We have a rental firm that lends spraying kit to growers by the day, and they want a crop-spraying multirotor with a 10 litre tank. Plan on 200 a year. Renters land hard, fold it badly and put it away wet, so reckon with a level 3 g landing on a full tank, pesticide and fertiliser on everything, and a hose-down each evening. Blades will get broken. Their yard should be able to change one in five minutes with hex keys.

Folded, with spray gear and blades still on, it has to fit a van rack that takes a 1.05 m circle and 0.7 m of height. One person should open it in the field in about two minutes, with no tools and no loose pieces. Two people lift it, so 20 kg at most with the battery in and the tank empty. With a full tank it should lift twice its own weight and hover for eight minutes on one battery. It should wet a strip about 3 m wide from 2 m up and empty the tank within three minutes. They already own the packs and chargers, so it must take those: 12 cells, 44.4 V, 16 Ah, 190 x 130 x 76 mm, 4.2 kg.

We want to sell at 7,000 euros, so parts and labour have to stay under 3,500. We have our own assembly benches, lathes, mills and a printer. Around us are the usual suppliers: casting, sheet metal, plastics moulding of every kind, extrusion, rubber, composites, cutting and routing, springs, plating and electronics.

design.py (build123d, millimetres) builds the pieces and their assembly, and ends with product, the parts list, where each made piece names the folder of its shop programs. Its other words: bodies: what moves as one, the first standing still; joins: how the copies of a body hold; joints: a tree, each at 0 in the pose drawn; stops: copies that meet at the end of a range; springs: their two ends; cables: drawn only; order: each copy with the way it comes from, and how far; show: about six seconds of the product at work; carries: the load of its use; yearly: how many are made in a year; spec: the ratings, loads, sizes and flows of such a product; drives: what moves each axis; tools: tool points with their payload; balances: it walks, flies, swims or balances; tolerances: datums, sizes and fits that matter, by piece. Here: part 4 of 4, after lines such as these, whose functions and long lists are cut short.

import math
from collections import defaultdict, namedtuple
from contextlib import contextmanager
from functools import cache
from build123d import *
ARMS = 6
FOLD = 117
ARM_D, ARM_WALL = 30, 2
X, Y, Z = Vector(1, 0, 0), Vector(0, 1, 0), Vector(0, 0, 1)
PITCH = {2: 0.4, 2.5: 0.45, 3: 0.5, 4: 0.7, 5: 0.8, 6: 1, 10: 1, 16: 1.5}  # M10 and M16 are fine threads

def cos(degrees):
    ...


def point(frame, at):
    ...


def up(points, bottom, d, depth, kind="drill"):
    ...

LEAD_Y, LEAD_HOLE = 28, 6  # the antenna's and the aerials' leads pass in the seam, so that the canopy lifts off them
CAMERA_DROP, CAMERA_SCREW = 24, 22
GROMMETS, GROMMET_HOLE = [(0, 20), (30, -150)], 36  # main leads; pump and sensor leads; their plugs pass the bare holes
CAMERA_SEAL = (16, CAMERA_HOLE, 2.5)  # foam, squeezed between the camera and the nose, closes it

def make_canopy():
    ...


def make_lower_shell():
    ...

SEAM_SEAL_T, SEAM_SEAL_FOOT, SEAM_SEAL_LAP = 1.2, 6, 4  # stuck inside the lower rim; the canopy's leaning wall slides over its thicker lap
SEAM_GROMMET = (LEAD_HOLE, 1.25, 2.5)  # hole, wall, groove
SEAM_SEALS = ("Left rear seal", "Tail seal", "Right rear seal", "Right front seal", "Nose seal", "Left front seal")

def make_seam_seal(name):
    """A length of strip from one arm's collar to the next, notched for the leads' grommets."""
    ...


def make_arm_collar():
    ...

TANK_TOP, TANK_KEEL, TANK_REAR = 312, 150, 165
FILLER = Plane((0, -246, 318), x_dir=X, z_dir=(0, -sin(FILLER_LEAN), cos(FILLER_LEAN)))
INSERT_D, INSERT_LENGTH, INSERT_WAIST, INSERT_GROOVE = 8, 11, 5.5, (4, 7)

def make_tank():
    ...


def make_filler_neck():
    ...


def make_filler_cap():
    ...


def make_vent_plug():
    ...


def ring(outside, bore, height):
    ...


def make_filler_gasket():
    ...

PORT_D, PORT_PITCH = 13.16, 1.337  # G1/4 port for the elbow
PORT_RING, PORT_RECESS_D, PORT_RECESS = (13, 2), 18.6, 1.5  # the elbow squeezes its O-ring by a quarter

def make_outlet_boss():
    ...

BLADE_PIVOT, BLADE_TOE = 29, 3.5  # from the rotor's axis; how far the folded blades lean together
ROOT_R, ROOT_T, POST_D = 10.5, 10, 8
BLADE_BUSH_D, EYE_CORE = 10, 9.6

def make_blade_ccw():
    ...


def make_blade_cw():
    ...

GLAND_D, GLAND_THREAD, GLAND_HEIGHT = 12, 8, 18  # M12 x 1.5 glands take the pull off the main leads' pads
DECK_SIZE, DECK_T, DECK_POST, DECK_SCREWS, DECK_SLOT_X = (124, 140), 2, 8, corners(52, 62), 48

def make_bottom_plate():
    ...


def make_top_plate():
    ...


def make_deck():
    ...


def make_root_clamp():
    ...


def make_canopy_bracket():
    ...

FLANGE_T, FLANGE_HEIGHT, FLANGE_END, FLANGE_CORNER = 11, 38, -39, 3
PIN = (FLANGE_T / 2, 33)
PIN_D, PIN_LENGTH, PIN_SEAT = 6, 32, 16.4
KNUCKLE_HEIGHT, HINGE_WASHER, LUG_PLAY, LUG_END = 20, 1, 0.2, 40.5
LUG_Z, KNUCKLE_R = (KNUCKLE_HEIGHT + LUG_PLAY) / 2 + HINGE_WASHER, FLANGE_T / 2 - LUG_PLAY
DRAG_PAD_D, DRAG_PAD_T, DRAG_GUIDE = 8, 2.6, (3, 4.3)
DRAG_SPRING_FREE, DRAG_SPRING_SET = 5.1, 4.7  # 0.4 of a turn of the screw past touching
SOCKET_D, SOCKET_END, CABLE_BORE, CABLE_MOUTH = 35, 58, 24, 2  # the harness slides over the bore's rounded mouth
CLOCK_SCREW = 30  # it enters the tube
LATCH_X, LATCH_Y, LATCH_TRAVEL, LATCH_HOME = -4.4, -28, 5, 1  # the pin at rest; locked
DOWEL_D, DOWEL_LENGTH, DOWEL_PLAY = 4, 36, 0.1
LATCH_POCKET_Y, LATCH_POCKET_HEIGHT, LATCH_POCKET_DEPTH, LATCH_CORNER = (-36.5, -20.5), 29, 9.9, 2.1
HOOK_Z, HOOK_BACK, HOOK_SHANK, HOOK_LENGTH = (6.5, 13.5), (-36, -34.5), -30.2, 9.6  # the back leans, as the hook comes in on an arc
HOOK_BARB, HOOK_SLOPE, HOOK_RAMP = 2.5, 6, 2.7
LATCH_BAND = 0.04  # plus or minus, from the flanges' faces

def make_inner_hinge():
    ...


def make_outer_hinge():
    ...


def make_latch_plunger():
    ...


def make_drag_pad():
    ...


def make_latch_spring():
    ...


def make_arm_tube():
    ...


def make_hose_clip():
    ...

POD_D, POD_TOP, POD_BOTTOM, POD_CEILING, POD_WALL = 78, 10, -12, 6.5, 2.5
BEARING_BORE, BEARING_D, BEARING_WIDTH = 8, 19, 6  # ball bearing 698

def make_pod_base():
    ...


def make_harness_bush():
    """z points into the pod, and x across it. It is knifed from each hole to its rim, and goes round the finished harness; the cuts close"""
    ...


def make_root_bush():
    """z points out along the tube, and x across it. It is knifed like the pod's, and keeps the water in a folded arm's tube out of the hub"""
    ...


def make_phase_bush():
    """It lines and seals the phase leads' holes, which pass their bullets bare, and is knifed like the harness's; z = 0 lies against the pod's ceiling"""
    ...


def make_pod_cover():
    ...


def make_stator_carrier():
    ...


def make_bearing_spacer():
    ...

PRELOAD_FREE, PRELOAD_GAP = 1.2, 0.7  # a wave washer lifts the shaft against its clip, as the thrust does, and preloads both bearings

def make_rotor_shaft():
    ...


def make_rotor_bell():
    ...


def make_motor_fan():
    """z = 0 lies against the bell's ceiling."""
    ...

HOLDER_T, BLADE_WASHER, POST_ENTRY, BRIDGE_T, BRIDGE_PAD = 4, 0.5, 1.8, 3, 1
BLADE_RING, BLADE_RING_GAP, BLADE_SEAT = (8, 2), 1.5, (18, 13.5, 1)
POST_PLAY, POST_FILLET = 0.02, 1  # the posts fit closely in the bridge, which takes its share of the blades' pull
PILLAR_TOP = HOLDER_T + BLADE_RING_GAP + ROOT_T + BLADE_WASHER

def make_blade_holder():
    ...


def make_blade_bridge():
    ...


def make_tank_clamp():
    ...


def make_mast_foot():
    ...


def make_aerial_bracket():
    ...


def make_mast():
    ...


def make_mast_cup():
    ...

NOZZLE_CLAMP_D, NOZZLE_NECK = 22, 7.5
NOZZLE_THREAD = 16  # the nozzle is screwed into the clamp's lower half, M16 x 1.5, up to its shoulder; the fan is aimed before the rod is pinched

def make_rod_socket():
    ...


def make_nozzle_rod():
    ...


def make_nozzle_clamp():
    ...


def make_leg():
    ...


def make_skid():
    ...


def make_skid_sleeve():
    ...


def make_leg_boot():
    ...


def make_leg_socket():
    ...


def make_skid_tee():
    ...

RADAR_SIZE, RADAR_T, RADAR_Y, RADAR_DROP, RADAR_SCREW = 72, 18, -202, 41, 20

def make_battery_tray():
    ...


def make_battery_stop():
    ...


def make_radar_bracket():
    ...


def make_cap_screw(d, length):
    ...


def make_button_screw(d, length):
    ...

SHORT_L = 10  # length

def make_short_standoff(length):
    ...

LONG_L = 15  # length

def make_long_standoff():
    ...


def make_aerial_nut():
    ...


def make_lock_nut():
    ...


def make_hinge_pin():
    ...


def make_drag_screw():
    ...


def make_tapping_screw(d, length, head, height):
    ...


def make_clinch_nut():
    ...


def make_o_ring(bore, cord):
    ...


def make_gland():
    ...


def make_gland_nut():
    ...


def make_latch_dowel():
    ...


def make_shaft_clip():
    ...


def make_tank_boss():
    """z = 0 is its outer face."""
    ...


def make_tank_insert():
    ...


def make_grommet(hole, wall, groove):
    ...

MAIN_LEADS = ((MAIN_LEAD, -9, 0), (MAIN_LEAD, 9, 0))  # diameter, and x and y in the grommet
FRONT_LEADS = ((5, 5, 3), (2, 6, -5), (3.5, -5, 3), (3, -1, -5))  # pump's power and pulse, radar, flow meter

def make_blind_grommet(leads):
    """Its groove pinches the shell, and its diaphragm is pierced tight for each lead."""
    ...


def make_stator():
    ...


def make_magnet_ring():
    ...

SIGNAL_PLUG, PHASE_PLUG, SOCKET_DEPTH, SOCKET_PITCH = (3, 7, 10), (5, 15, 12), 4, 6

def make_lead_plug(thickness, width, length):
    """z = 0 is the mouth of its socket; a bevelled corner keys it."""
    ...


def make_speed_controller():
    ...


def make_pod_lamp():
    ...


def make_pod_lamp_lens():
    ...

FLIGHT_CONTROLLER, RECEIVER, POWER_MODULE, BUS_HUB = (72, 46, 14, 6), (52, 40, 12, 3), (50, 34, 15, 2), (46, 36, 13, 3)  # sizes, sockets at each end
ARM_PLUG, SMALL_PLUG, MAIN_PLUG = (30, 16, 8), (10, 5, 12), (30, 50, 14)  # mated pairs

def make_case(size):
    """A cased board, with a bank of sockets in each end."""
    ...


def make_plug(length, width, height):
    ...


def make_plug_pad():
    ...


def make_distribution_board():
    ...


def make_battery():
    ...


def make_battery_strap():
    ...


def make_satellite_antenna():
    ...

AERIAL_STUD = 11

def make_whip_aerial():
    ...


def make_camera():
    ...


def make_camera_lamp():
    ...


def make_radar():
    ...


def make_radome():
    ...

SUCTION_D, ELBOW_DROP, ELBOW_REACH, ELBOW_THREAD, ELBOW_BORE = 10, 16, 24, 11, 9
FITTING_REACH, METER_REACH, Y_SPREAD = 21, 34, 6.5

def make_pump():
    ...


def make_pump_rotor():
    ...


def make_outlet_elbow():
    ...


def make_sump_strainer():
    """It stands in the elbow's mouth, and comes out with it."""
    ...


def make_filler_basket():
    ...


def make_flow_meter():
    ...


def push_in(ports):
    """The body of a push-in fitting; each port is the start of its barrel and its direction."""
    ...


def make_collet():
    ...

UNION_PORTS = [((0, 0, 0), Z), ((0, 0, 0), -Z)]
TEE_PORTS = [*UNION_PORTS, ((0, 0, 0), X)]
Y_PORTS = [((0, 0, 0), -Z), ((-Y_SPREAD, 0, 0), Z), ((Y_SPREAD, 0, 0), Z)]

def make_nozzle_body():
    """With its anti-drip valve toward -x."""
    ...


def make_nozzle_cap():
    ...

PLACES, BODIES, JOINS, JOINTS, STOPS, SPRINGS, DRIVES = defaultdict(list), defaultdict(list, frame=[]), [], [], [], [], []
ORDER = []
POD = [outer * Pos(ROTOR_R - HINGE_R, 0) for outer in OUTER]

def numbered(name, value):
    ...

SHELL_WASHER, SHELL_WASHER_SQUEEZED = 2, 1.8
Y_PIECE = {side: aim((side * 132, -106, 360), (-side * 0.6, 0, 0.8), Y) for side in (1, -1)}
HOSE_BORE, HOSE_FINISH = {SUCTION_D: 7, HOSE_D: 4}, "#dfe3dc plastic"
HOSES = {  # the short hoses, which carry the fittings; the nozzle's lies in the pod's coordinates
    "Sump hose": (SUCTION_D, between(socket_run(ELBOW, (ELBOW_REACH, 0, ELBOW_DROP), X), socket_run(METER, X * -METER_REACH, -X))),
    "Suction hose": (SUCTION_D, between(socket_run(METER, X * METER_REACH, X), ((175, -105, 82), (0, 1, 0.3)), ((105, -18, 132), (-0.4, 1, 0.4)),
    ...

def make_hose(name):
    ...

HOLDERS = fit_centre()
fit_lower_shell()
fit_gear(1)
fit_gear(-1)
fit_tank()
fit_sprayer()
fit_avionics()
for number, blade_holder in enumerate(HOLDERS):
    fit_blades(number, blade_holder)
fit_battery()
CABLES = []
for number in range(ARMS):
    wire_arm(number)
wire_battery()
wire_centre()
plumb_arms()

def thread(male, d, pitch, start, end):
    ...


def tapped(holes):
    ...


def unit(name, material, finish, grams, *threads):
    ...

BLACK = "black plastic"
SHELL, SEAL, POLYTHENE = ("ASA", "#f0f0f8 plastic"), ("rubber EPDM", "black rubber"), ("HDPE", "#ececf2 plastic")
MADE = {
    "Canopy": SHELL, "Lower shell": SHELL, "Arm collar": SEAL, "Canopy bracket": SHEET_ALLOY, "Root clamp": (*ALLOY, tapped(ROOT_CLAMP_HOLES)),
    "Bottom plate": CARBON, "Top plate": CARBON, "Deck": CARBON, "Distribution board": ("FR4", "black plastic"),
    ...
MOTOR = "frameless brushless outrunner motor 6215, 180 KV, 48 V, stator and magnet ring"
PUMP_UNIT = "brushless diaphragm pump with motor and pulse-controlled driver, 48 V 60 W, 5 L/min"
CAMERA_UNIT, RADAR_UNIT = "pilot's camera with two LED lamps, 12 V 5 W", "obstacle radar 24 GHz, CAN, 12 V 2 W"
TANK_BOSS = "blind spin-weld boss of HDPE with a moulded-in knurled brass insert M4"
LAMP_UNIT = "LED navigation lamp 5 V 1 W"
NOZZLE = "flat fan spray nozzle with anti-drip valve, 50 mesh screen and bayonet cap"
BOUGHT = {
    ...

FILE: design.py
    "Drag spring": unit(f"stack of stainless disc springs 8 x 3.2 x 0.5, three nests of three, {DRAG_SPRING_FREE} high, 870 N at {DRAG_SPRING_SET}",
                        "stainless spring steel 301", "stainless steel", 1.5),
    "Gland": unit("nylon cable gland M12 x 1.5 for 3 to 6.5 mm", "PA6", BLACK, 3.5, thread(True, GLAND_D, 1.5, Z * 0, Z * -GLAND_THREAD)),
    "Gland nut": unit("nylon gland nut M12 x 1.5", "PA6", BLACK, 1, thread(False, GLAND_D, 1.5, Z * 0, Z * 5)),
    **{name: unit(f"hexagon standoff M3 x {length}, female-female, 5.5 across flats, brass", "brass", "brass", grams,
                  *[thread(False, 3, PITCH[3], Z * end, Z * length / 2) for end in (0, length)])
       for name, length, grams in (("Standoff", SHORT_L, 1.76), ("Deck standoff", DECK_POST, 1.41), ("Board standoff", LONG_L, 2.64))},

    "Tank boss": unit(TANK_BOSS, *POLYTHENE, 1.2), "Tank insert": unit(TANK_BOSS, "brass", "brass", 2.9, thread(False, 4, PITCH[4], Z * 0, Z * -INSERT_LENGTH)),
    **{name: unit(f"slit rubber diaphragm grommet for a {GROMMET_HOLE} mm hole, pierced for {len(leads)} leads", *SEAL, 4)
       for name, leads in (("Grommet", MAIN_LEADS), ("Front grommet", FRONT_LEADS))},
    "Camera seal": unit("self-adhesive closed-cell foam washer {1} x {0} x {2}".format(*CAMERA_SEAL), "foam", "#3a3b3d foam", 0.1),
    "Seam grommet": unit(f"rubber grommet for a {LEAD_HOLE} mm hole", *SEAL, 0.2),
    **{name: {"bought": f"self-adhesive rubber sealing strip {SEAM_SEAL_FOOT + SEAM_SEAL_LAP} x {SEAM_SEAL_T}, cut to length", "material": "rubber EPDM", "finish": "white rubber"}
       for name in SEAM_SEALS},
    "Stator": unit(MOTOR, "electrical steel M270-35A", "copper", 205), "Magnet ring": unit(MOTOR, "mild steel S235", "steel", 95),
    "Speed controller": unit("potted field-oriented speed controller board, 12S 80 A", "FR4", "green plastic", 55),
    "Pod lamp": unit(LAMP_UNIT, "PC", BLACK, 3), "Pod lamp lens": unit(LAMP_UNIT, "PC", "white plastic", 0.5),
    "Flight controller": unit("flight controller with gyros, accelerometers and barometer, 5 V 3 W", "ABS", "dark grey plastic", 87),
    "Receiver": unit("radio receiver and video transmitter 2.4 GHz with a camera port, 12 V 3 W", "ABS", "grey plastic", 35),
    "Power module": unit("power module with fuse, 50 V to 5 V and 12 V, 3 A", "ABS", BLACK, 41),
    "Bus hub": unit("CAN bus hub 12 V", "ABS", BLACK, 25),
    "Arm plug": unit("XT60 connector, plug and board socket", "PA6", "yellow plastic", 8),
    "Signal plug": unit("keyed crimp plug for a signal lead", "PA6", BLACK, 0.4),
    "Phase plug": unit("three-pole motor plug, 3.5 mm bullets in a keyed clip-on shell, 60 A peak", "PA6", "yellow plastic", 3),
    "Small plug": unit("XT30 connector, plug and board socket", "PA6", "yellow plastic", 2),
    "Main plug": unit("two-pole anti-spark connector with 8 mm pins, plug and socket, 110 A, 300 A peak", "PA6", "yellow plastic", 45),
    "Plug pad": unit("self-adhesive hook and loop pad", "fabric", "black fabric", 1),
    "Battery": unit("lithium polymer battery 12S 44.4 V 16 Ah 20C in a hard case, with fuse, protection board and thermistor", "ABS", "light grey plastic", 4200),
    "Battery strap": unit("hook and loop webbing strap 20 mm", "fabric", "light grey fabric", 9),
    "Satellite antenna": unit("satellite antenna with compass, 5 V", "ABS", "white plastic", 45),
    "Whip aerial": unit("whip aerial 2.4 GHz with bulkhead stud", "TPE", BLACK, 12, thread(True, 6, 0.75, Z * 0, Z * AERIAL_STUD)),
    "Camera": unit(CAMERA_UNIT, "ABS", BLACK, 62, *tapped(up([(-CAMERA_SCREW, 0), (CAMERA_SCREW, 0)], 0, 3, 8, "tap"))),
    "Camera lamp": unit(CAMERA_UNIT, "PC", "#e8e2c4 plastic", 2),
    "Radar": unit(RADAR_UNIT, "ABS", BLACK, 90, *tapped(up([(-RADAR_SCREW, 0), (RADAR_SCREW, 0)], 0, 3, 8, "tap"))),
    "Radome": unit(RADAR_UNIT, "PC", "#b4b4ae plastic", 12),
    "Pump": unit(PUMP_UNIT, "PP", BLACK, 290), "Pump rotor": unit(PUMP_UNIT, "stainless steel 304", "blackened steel", 100),
    "Flow meter": unit("turbine flow meter 5 V, 10 mm hose", "acetal (POM)", BLACK, 40),
    "Outlet elbow": unit("all-plastic swivel water elbow G1/4 with a socket for 10 mm hose", "acetal (POM)", BLACK, 14, thread(True, PORT_D, PORT_PITCH, Z * 0, Z * -ELBOW_THREAD)),
    "Sump strainer": unit("thimble strainer, 50 mesh", "PP", "blue plastic", 2), "Filler basket": unit("tank filler strainer basket, 50 mesh", "PP", "white plastic", 20),
    **{name: {"bought": f"polyurethane hose {d} x {HOSE_BORE[d]}, cut to length", "material": "TPU", "finish": HOSE_FINISH, "flexible": True}
       for name, (d, stations) in HOSES.items()},
    **{f"Hose {kind}{part}": unit(f"push-in {kind} fitting, 6 mm tube", "acetal (POM)", finish, grams)
       for kind in ("union", "tee", "Y") for part, finish, grams in (("", BLACK, 7), (" collet", "#1848d0 plastic", 0.3))},
    "Nozzle body": unit(NOZZLE, "acetal (POM)", BLACK, 34, thread(True, NOZZLE_THREAD, PITCH[NOZZLE_THREAD], Z * -0.5, Z * -NOZZLE_NECK)),
    "Nozzle cap": unit(NOZZLE, "acetal (POM)", "#10b880 plastic", 9),
}


def copies(name, piece):
    return [place * piece for place in PLACES[name]]


if __name__ == "__main__":
    assembly = Compound(children=[
        *copies("Canopy", make_canopy()),  # Canopy
        *copies("Lower shell", make_lower_shell()),  # Lower shell
        *copies("Arm collar", make_arm_collar()),  # Arm collar
        *copies("Canopy bracket", make_canopy_bracket()),  # Canopy bracket
        *copies("Bottom plate", make_bottom_plate()),  # Bottom plate
        *copies("Top plate", make_top_plate()),  # Top plate
        *copies("Deck", make_deck()),  # Deck
        *copies("Root clamp", make_root_clamp()),  # Root clamp
        *copies("Distribution board", make_distribution_board()),  # Distribution board
        *copies("Arm tube", make_arm_tube()),  # Arm tube
        *copies("Inner hinge", make_inner_hinge()),  # Inner hinge
        *copies("Outer hinge", make_outer_hinge()),  # Outer hinge
        *copies("Latch plunger", make_latch_plunger()),  # Latch plunger
        *copies("Drag pad", make_drag_pad()),  # Drag pad
        *copies("Latch spring", make_latch_spring()),  # Latch spring
        *copies("Hose clip", make_hose_clip()),  # Hose clip
        *copies("Pod base", make_pod_base()),  # Pod base
        *copies("Pod cover", make_pod_cover()),  # Pod cover
        *copies("Harness bush", make_harness_bush()),  # Harness bush
        *copies("Root bush", make_root_bush()),  # Root bush
        *copies("Phase bush", make_phase_bush()),  # Phase bush
        *copies("Stator carrier", make_stator_carrier()),  # Stator carrier
        *copies("Bearing spacer", make_bearing_spacer()),  # Bearing spacer
        *copies("Rotor shaft", make_rotor_shaft()),  # Rotor shaft
        *copies("Rotor bell", make_rotor_bell()),  # Rotor bell
        *copies("Motor fan", make_motor_fan()),  # Motor fan
        *copies("Blade holder", make_blade_holder()),  # Blade holder
        *copies("Blade bridge", make_blade_bridge()),  # Blade bridge
        *copies("Blade ccw", make_blade_ccw()),  # Blade ccw
        *copies("Blade cw", make_blade_cw()),  # Blade cw
        *copies("Leg", make_leg()),  # Leg
        *copies("Skid", make_skid()),  # Skid
        *copies("Skid sleeve", make_skid_sleeve()),  # Skid sleeve
        *copies("Skid tee", make_skid_tee()),  # Skid tee
        *copies("Leg socket", make_leg_socket()),  # Leg socket
        *copies("Leg boot", make_leg_boot()),  # Leg boot
        *copies("Tank clamp", make_tank_clamp()),  # Tank clamp
        *copies("Tank", make_tank()),  # Tank
        *copies("Filler cap", make_filler_cap()),  # Filler cap
        *copies("Vent plug", make_vent_plug()),  # Vent plug
        *copies("Filler gasket", make_filler_gasket()),  # Filler gasket
        *copies("Filler neck", make_filler_neck()),  # Filler neck
        *copies("Outlet boss", make_outlet_boss()),  # Outlet boss
        *copies("Battery tray", make_battery_tray()),  # Battery tray
        *copies("Battery stop", make_battery_stop()),  # Battery stop
        *copies("Radar bracket", make_radar_bracket()),  # Radar bracket
        *copies("Rod socket", make_rod_socket()),  # Rod socket
        *copies("Nozzle rod", make_nozzle_rod()),  # Nozzle rod
        *copies("Nozzle clamp", make_nozzle_clamp()),  # Nozzle clamp
        *copies("Mast foot", make_mast_foot()),  # Mast foot
        *copies("Mast", make_mast()),  # Mast
        *copies("Mast cup", make_mast_cup()),  # Mast cup
        *copies("Aerial bracket", make_aerial_bracket()),  # Aerial bracket
        *copies("Lock nut", make_lock_nut()),  # Lock nut
        *copies("Latch dowel", make_latch_dowel()),  # Latch dowel
        *copies("Shaft clip", make_shaft_clip()),  # Shaft clip
        *copies("Hinge pin", make_hinge_pin()),  # Hinge pin
        *copies("Tank boss", make_tank_boss()),  # Tank boss
        *copies("Tank insert", make_tank_insert()),  # Tank insert
        *copies("Grommet", make_blind_grommet(MAIN_LEADS)),  # Grommet
        *copies("Front grommet", make_blind_grommet(FRONT_LEADS)),  # Front grommet
        *copies("Left rear seal", make_seam_seal("Left rear seal")),  # Left rear seal
        *copies("Tail seal", make_seam_seal("Tail seal")),  # Tail seal
        *copies("Right rear seal", make_seam_seal("Right rear seal")),  # Right rear seal
        *copies("Right front seal", make_seam_seal("Right front seal")),  # Right front seal
        *copies("Nose seal", make_seam_seal("Nose seal")),  # Nose seal
        *copies("Left front seal", make_seam_seal("Left front seal")),  # Left front seal
        *copies("Seam grommet", make_grommet(*SEAM_GROMMET)),  # Seam grommet
        *copies("Gland", make_gland()),  # Gland
        *copies("Gland nut", make_gland_nut()),  # Gland nut
        *copies("Clinch nut", make_clinch_nut()),  # Clinch nut
        *copies("Drag screw", make_drag_screw()),  # Drag screw
        *copies("Drag spring", ring(DRAG_PAD_D, DRAG_GUIDE[0] + 0.2, DRAG_SPRING_SET)),  # Drag spring
        *copies("Plug pad", make_plug_pad()),  # Plug pad
        *copies("Stator", make_stator()),  # Stator
        *copies("Magnet ring", make_magnet_ring()),  # Magnet ring
        *copies("Speed controller", make_speed_controller()),  # Speed controller
        *copies("Pod lamp", make_pod_lamp()),  # Pod lamp
        *copies("Pod lamp lens", make_pod_lamp_lens()),  # Pod lamp lens
        *copies("Battery", make_battery()),  # Battery
        *copies("Battery strap", make_battery_strap()),  # Battery strap
        *copies("Satellite antenna", make_satellite_antenna()),  # Satellite antenna
        *copies("Whip aerial", make_whip_aerial()),  # Whip aerial
        *copies("Camera", make_camera()),  # Camera
        *copies("Camera seal", ring(*CAMERA_SEAL)),  # Camera seal
        *copies("Camera lamp", make_camera_lamp()),  # Camera lamp
        *copies("Radar", make_radar()),  # Radar
        *copies("Radome", make_radome()),  # Radome
        *copies("Pump", make_pump()),  # Pump
        *copies("Pump rotor", make_pump_rotor()),  # Pump rotor
        *copies("Flow meter", make_flow_meter()),  # Flow meter
        *copies("Outlet elbow", make_outlet_elbow()),  # Outlet elbow
        *copies("Outlet ring", make_o_ring(*PORT_RING)),  # Outlet ring
        *copies("Sump strainer", make_sump_strainer()),  # Sump strainer
        *copies("Filler basket", make_filler_basket()),  # Filler basket
        *copies("Sump hose", make_hose("Sump hose")),  # Sump hose
        *copies("Suction hose", make_hose("Suction hose")),  # Suction hose
        *copies("Pressure hose", make_hose("Pressure hose")),  # Pressure hose
        *copies("Left riser hose", make_hose("Left riser hose")),  # Left riser hose
        *copies("Right riser hose", make_hose("Right riser hose")),  # Right riser hose
        *copies("Nozzle hose", make_hose("Nozzle hose")),  # Nozzle hose
        *copies("Nozzle body", make_nozzle_body()),  # Nozzle body
        *copies("Nozzle cap", make_nozzle_cap()),  # Nozzle cap
        *copies("Screw M2.5x5", make_cap_screw(2.5, 5)),  # Screw M2.5x5
        *copies("Screw M2.5x10", make_cap_screw(2.5, 10)),  # Screw M2.5x10
        *copies("Tapping screw", make_tapping_screw(2.2, 6.5, 4.2, 1.8)),  # Tapping screw
        *copies("Screw M3x8", make_cap_screw(3, 8)),  # Screw M3x8
        *copies("Screw M3x10", make_cap_screw(3, 10)),  # Screw M3x10
        *copies("Screw M3x12", make_cap_screw(3, 12)),  # Screw M3x12
        *copies("Screw M3x14", make_cap_screw(3, 14)),  # Screw M3x14
        *copies("Screw M3x16", make_cap_screw(3, 16)),  # Screw M3x16
        *copies("Screw M3x20", make_cap_screw(3, 20)),  # Screw M3x20
        *copies("Screw M3x30", make_cap_screw(3, 30)),  # Screw M3x30
        *copies("Button screw M3x6", make_button_screw(3, 6)),  # Button screw M3x6
        *copies("Button screw M3x8", make_button_screw(3, 8)),  # Button screw M3x8
        *copies("Button screw M4x8", make_button_screw(4, 8)),  # Button screw M4x8
        *copies("Button screw M4x12", make_button_screw(4, 12)),  # Button screw M4x12
        *copies("Aerial nut", make_aerial_nut()),  # Aerial nut
        *copies("Standoff", make_short_standoff(SHORT_L)),  # Standoff
        *copies("Deck standoff", make_short_standoff(DECK_POST)),  # Deck standoff
        *copies("Board standoff", make_long_standoff()),  # Board standoff
        *copies("Hinge washer", ring(10, 6.2, HINGE_WASHER)),  # Hinge washer
        *copies("Blade washer", ring(BLADE_SEAT[0], POST_D + 0.2, BLADE_WASHER)),  # Blade washer
        *copies("Blade seat", ring(*BLADE_SEAT)),  # Blade seat
        *copies("Blade bush", ring(BLADE_BUSH_D, POST_D, ROOT_T)),  # Blade bush
        *copies("Wave washer", ring(11, BEARING_BORE + 0.2, PRELOAD_GAP)),  # Wave washer
        *copies("Blade ring", make_o_ring(*BLADE_RING)),  # Blade ring
        *copies("Shell washer", ring(7, 3.2, SHELL_WASHER)),  # Shell washer
        *copies("Bearing outer ring", ring(BEARING_D, 12, BEARING_WIDTH)),  # Bearing outer ring
        *copies("Bearing inner ring", ring(11.5, BEARING_BORE, BEARING_WIDTH)),  # Bearing inner ring
        *copies("Flight controller", make_case(FLIGHT_CONTROLLER)),  # Flight controller
        *copies("Receiver", make_case(RECEIVER)),  # Receiver
        *copies("Power module", make_case(POWER_MODULE)),  # Power module
        *copies("Bus hub", make_case(BUS_HUB)),  # Bus hub
        *copies("Arm plug", make_plug(*ARM_PLUG)),  # Arm plug
        *copies("Small plug", make_plug(*SMALL_PLUG)),  # Small plug
        *copies("Signal plug", make_lead_plug(*SIGNAL_PLUG)),  # Signal plug
        *copies("Phase plug", make_lead_plug(*PHASE_PLUG)),  # Phase plug
        *copies("Main plug", make_plug(*MAIN_PLUG)),  # Main plug
        *copies("Hose union", push_in(UNION_PORTS)),  # Hose union
        *copies("Hose union collet", make_collet()),  # Hose union collet
        *copies("Hose tee", push_in(TEE_PORTS)),  # Hose tee
        *copies("Hose tee collet", make_collet()),  # Hose tee collet
        *copies("Hose Y", push_in(Y_PORTS)),  # Hose Y
        *copies("Hose Y collet", make_collet()),  # Hose Y collet
    ])


def hinge_tolerances(side, catch_x, catch_z, pin_z):
    """The latch's slope moves its pin ten times as far as a catching face strays, so these and the pivot are held to the flange's face."""
    return {"datums": [[0, 0, SOCKET_D / 2], [side * CLOCK_SCREW, -ARM_D / 2, 0]],
            "features": [{"at": [*PIN, pin_z], "d": PIN_D, "size": "H7", "position": 2 * LATCH_BAND},
                         *[{"at": [catch_x, LATCH_Y + LATCH_HOME, z], "place": LATCH_BAND} for z in (-catch_z, catch_z)]]}


SPREAD = 90 + BLADE_TOE
TANK_BAR = 0.02  # the tank is vented, and bears only the head of its liquid
product = {
    "name": "Folding six-rotor crop sprayer, 10 litres",
    "yearly": 200,
    "pieces": {**{name: {"folder": name.lower().replace(" ", "_"), **dict(zip(("material", "finish", "threads"), row))} for name, row in MADE.items()},
               **BOUGHT},
    "bodies": BODIES,
    "joins": JOINS,
    "joints": JOINTS,
    "stops": STOPS,
    "springs": SPRINGS,
    "drives": DRIVES,
    "tools": [{"on": "Tank-1", "at": [0, 0, (TANK_TOP + TANK_KEEL) / 2], "payload_kg": 10}],
    "balances": True,
    "tolerances": {"Inner hinge": hinge_tolerances(-1, LATCH_X + DOWEL_D / 2, (LATCH_POCKET_HEIGHT + FLANGE_HEIGHT) / 4, (LUG_Z + PIN_SEAT) / 2),
                   "Outer hinge": hinge_tolerances(1, LATCH_X - DOWEL_D / 2 / cos(HOOK_SLOPE), sum(HOOK_Z) / 2, 0),
                   "Blade holder": {"features": [{"at": [side * BLADE_PIVOT, (POST_D - POST_PLAY) / 2, PILLAR_TOP], "size": "h7"} for side in (-1, 1)]}},
    # Rails: 44.4 V from the battery, 80 A in hover and 300 A for seconds, by 8 AWG leads and the main plug to the varnished distribution board;
    #   5 V and 12 V, 3 A each, from the power module (an XT30 of the board, fused 5 A) to the flight controller, which hands them on.
    # Each rotor: an XT60 of the board, a mesh-sleeved pair of 12 AWG through the arm, the 80 A controller in the pod, three phase leads on a plug;
    #   its pulse lead comes from the flight controller, and its lamp is plugged into the controller. No brakes and no encoders.
    # Pump: its own driver, 1.5 A, on an XT30 of the board, fused 5 A; its pulse lead comes from the flight controller, and without pulses it stands.
    # Flow meter, receiver and bus hub: one multi-core lead each to the flight controller. Satellite antenna and radar: one CAN lead each to the hub.
    #   The camera takes its 12 V from the receiver and sends its video there; the two aerials reach the receiver by coaxial leads.
    # Stop: there is no button; the pilot disarms rotors and pump by radio, and pulling the main plug cuts all drives.
    "cables": CABLES,
    "order": ORDER,
    "show": [{"move": numbered("latch", LATCH_TRAVEL), "seconds": 0.3},
             {"move": numbered("fold", -FOLD), "seconds": 2},
             {"move": numbered("latch", LATCH_HOME), "seconds": 0.3},
             {"move": {**numbered("blade a", -SPREAD), **numbered("blade b", SPREAD)}, "seconds": 1},
             {"move": {**{f"rotor {k + 1}": -1080 if k % 2 else 1080 for k in range(ARMS)}, "pump": 1080}, "seconds": 3, "steady": True}],
    "carries": [{"on": ["Tank-1"], "newtons": 100}],
    "spec": {"grams": 15900, "volts": 44.4,
             "loads": [{"on": "Pod base-1", "newtons": 116, "way": [0, 0, 1], "at": point(POD[0], Z * POD_TOP)},
                       *[{"in": vessel, "bar": TANK_BAR} for vessel in ("Tank-1", "Filler cap-1")]],
             "flows": [{"of": "water", "bar": TANK_BAR, "in": FILLER.offset(10).origin, "out": point(Y_PIECE[1], (Y_SPREAD, 0, FITTING_REACH - 5)), "bore": 3}]},
}
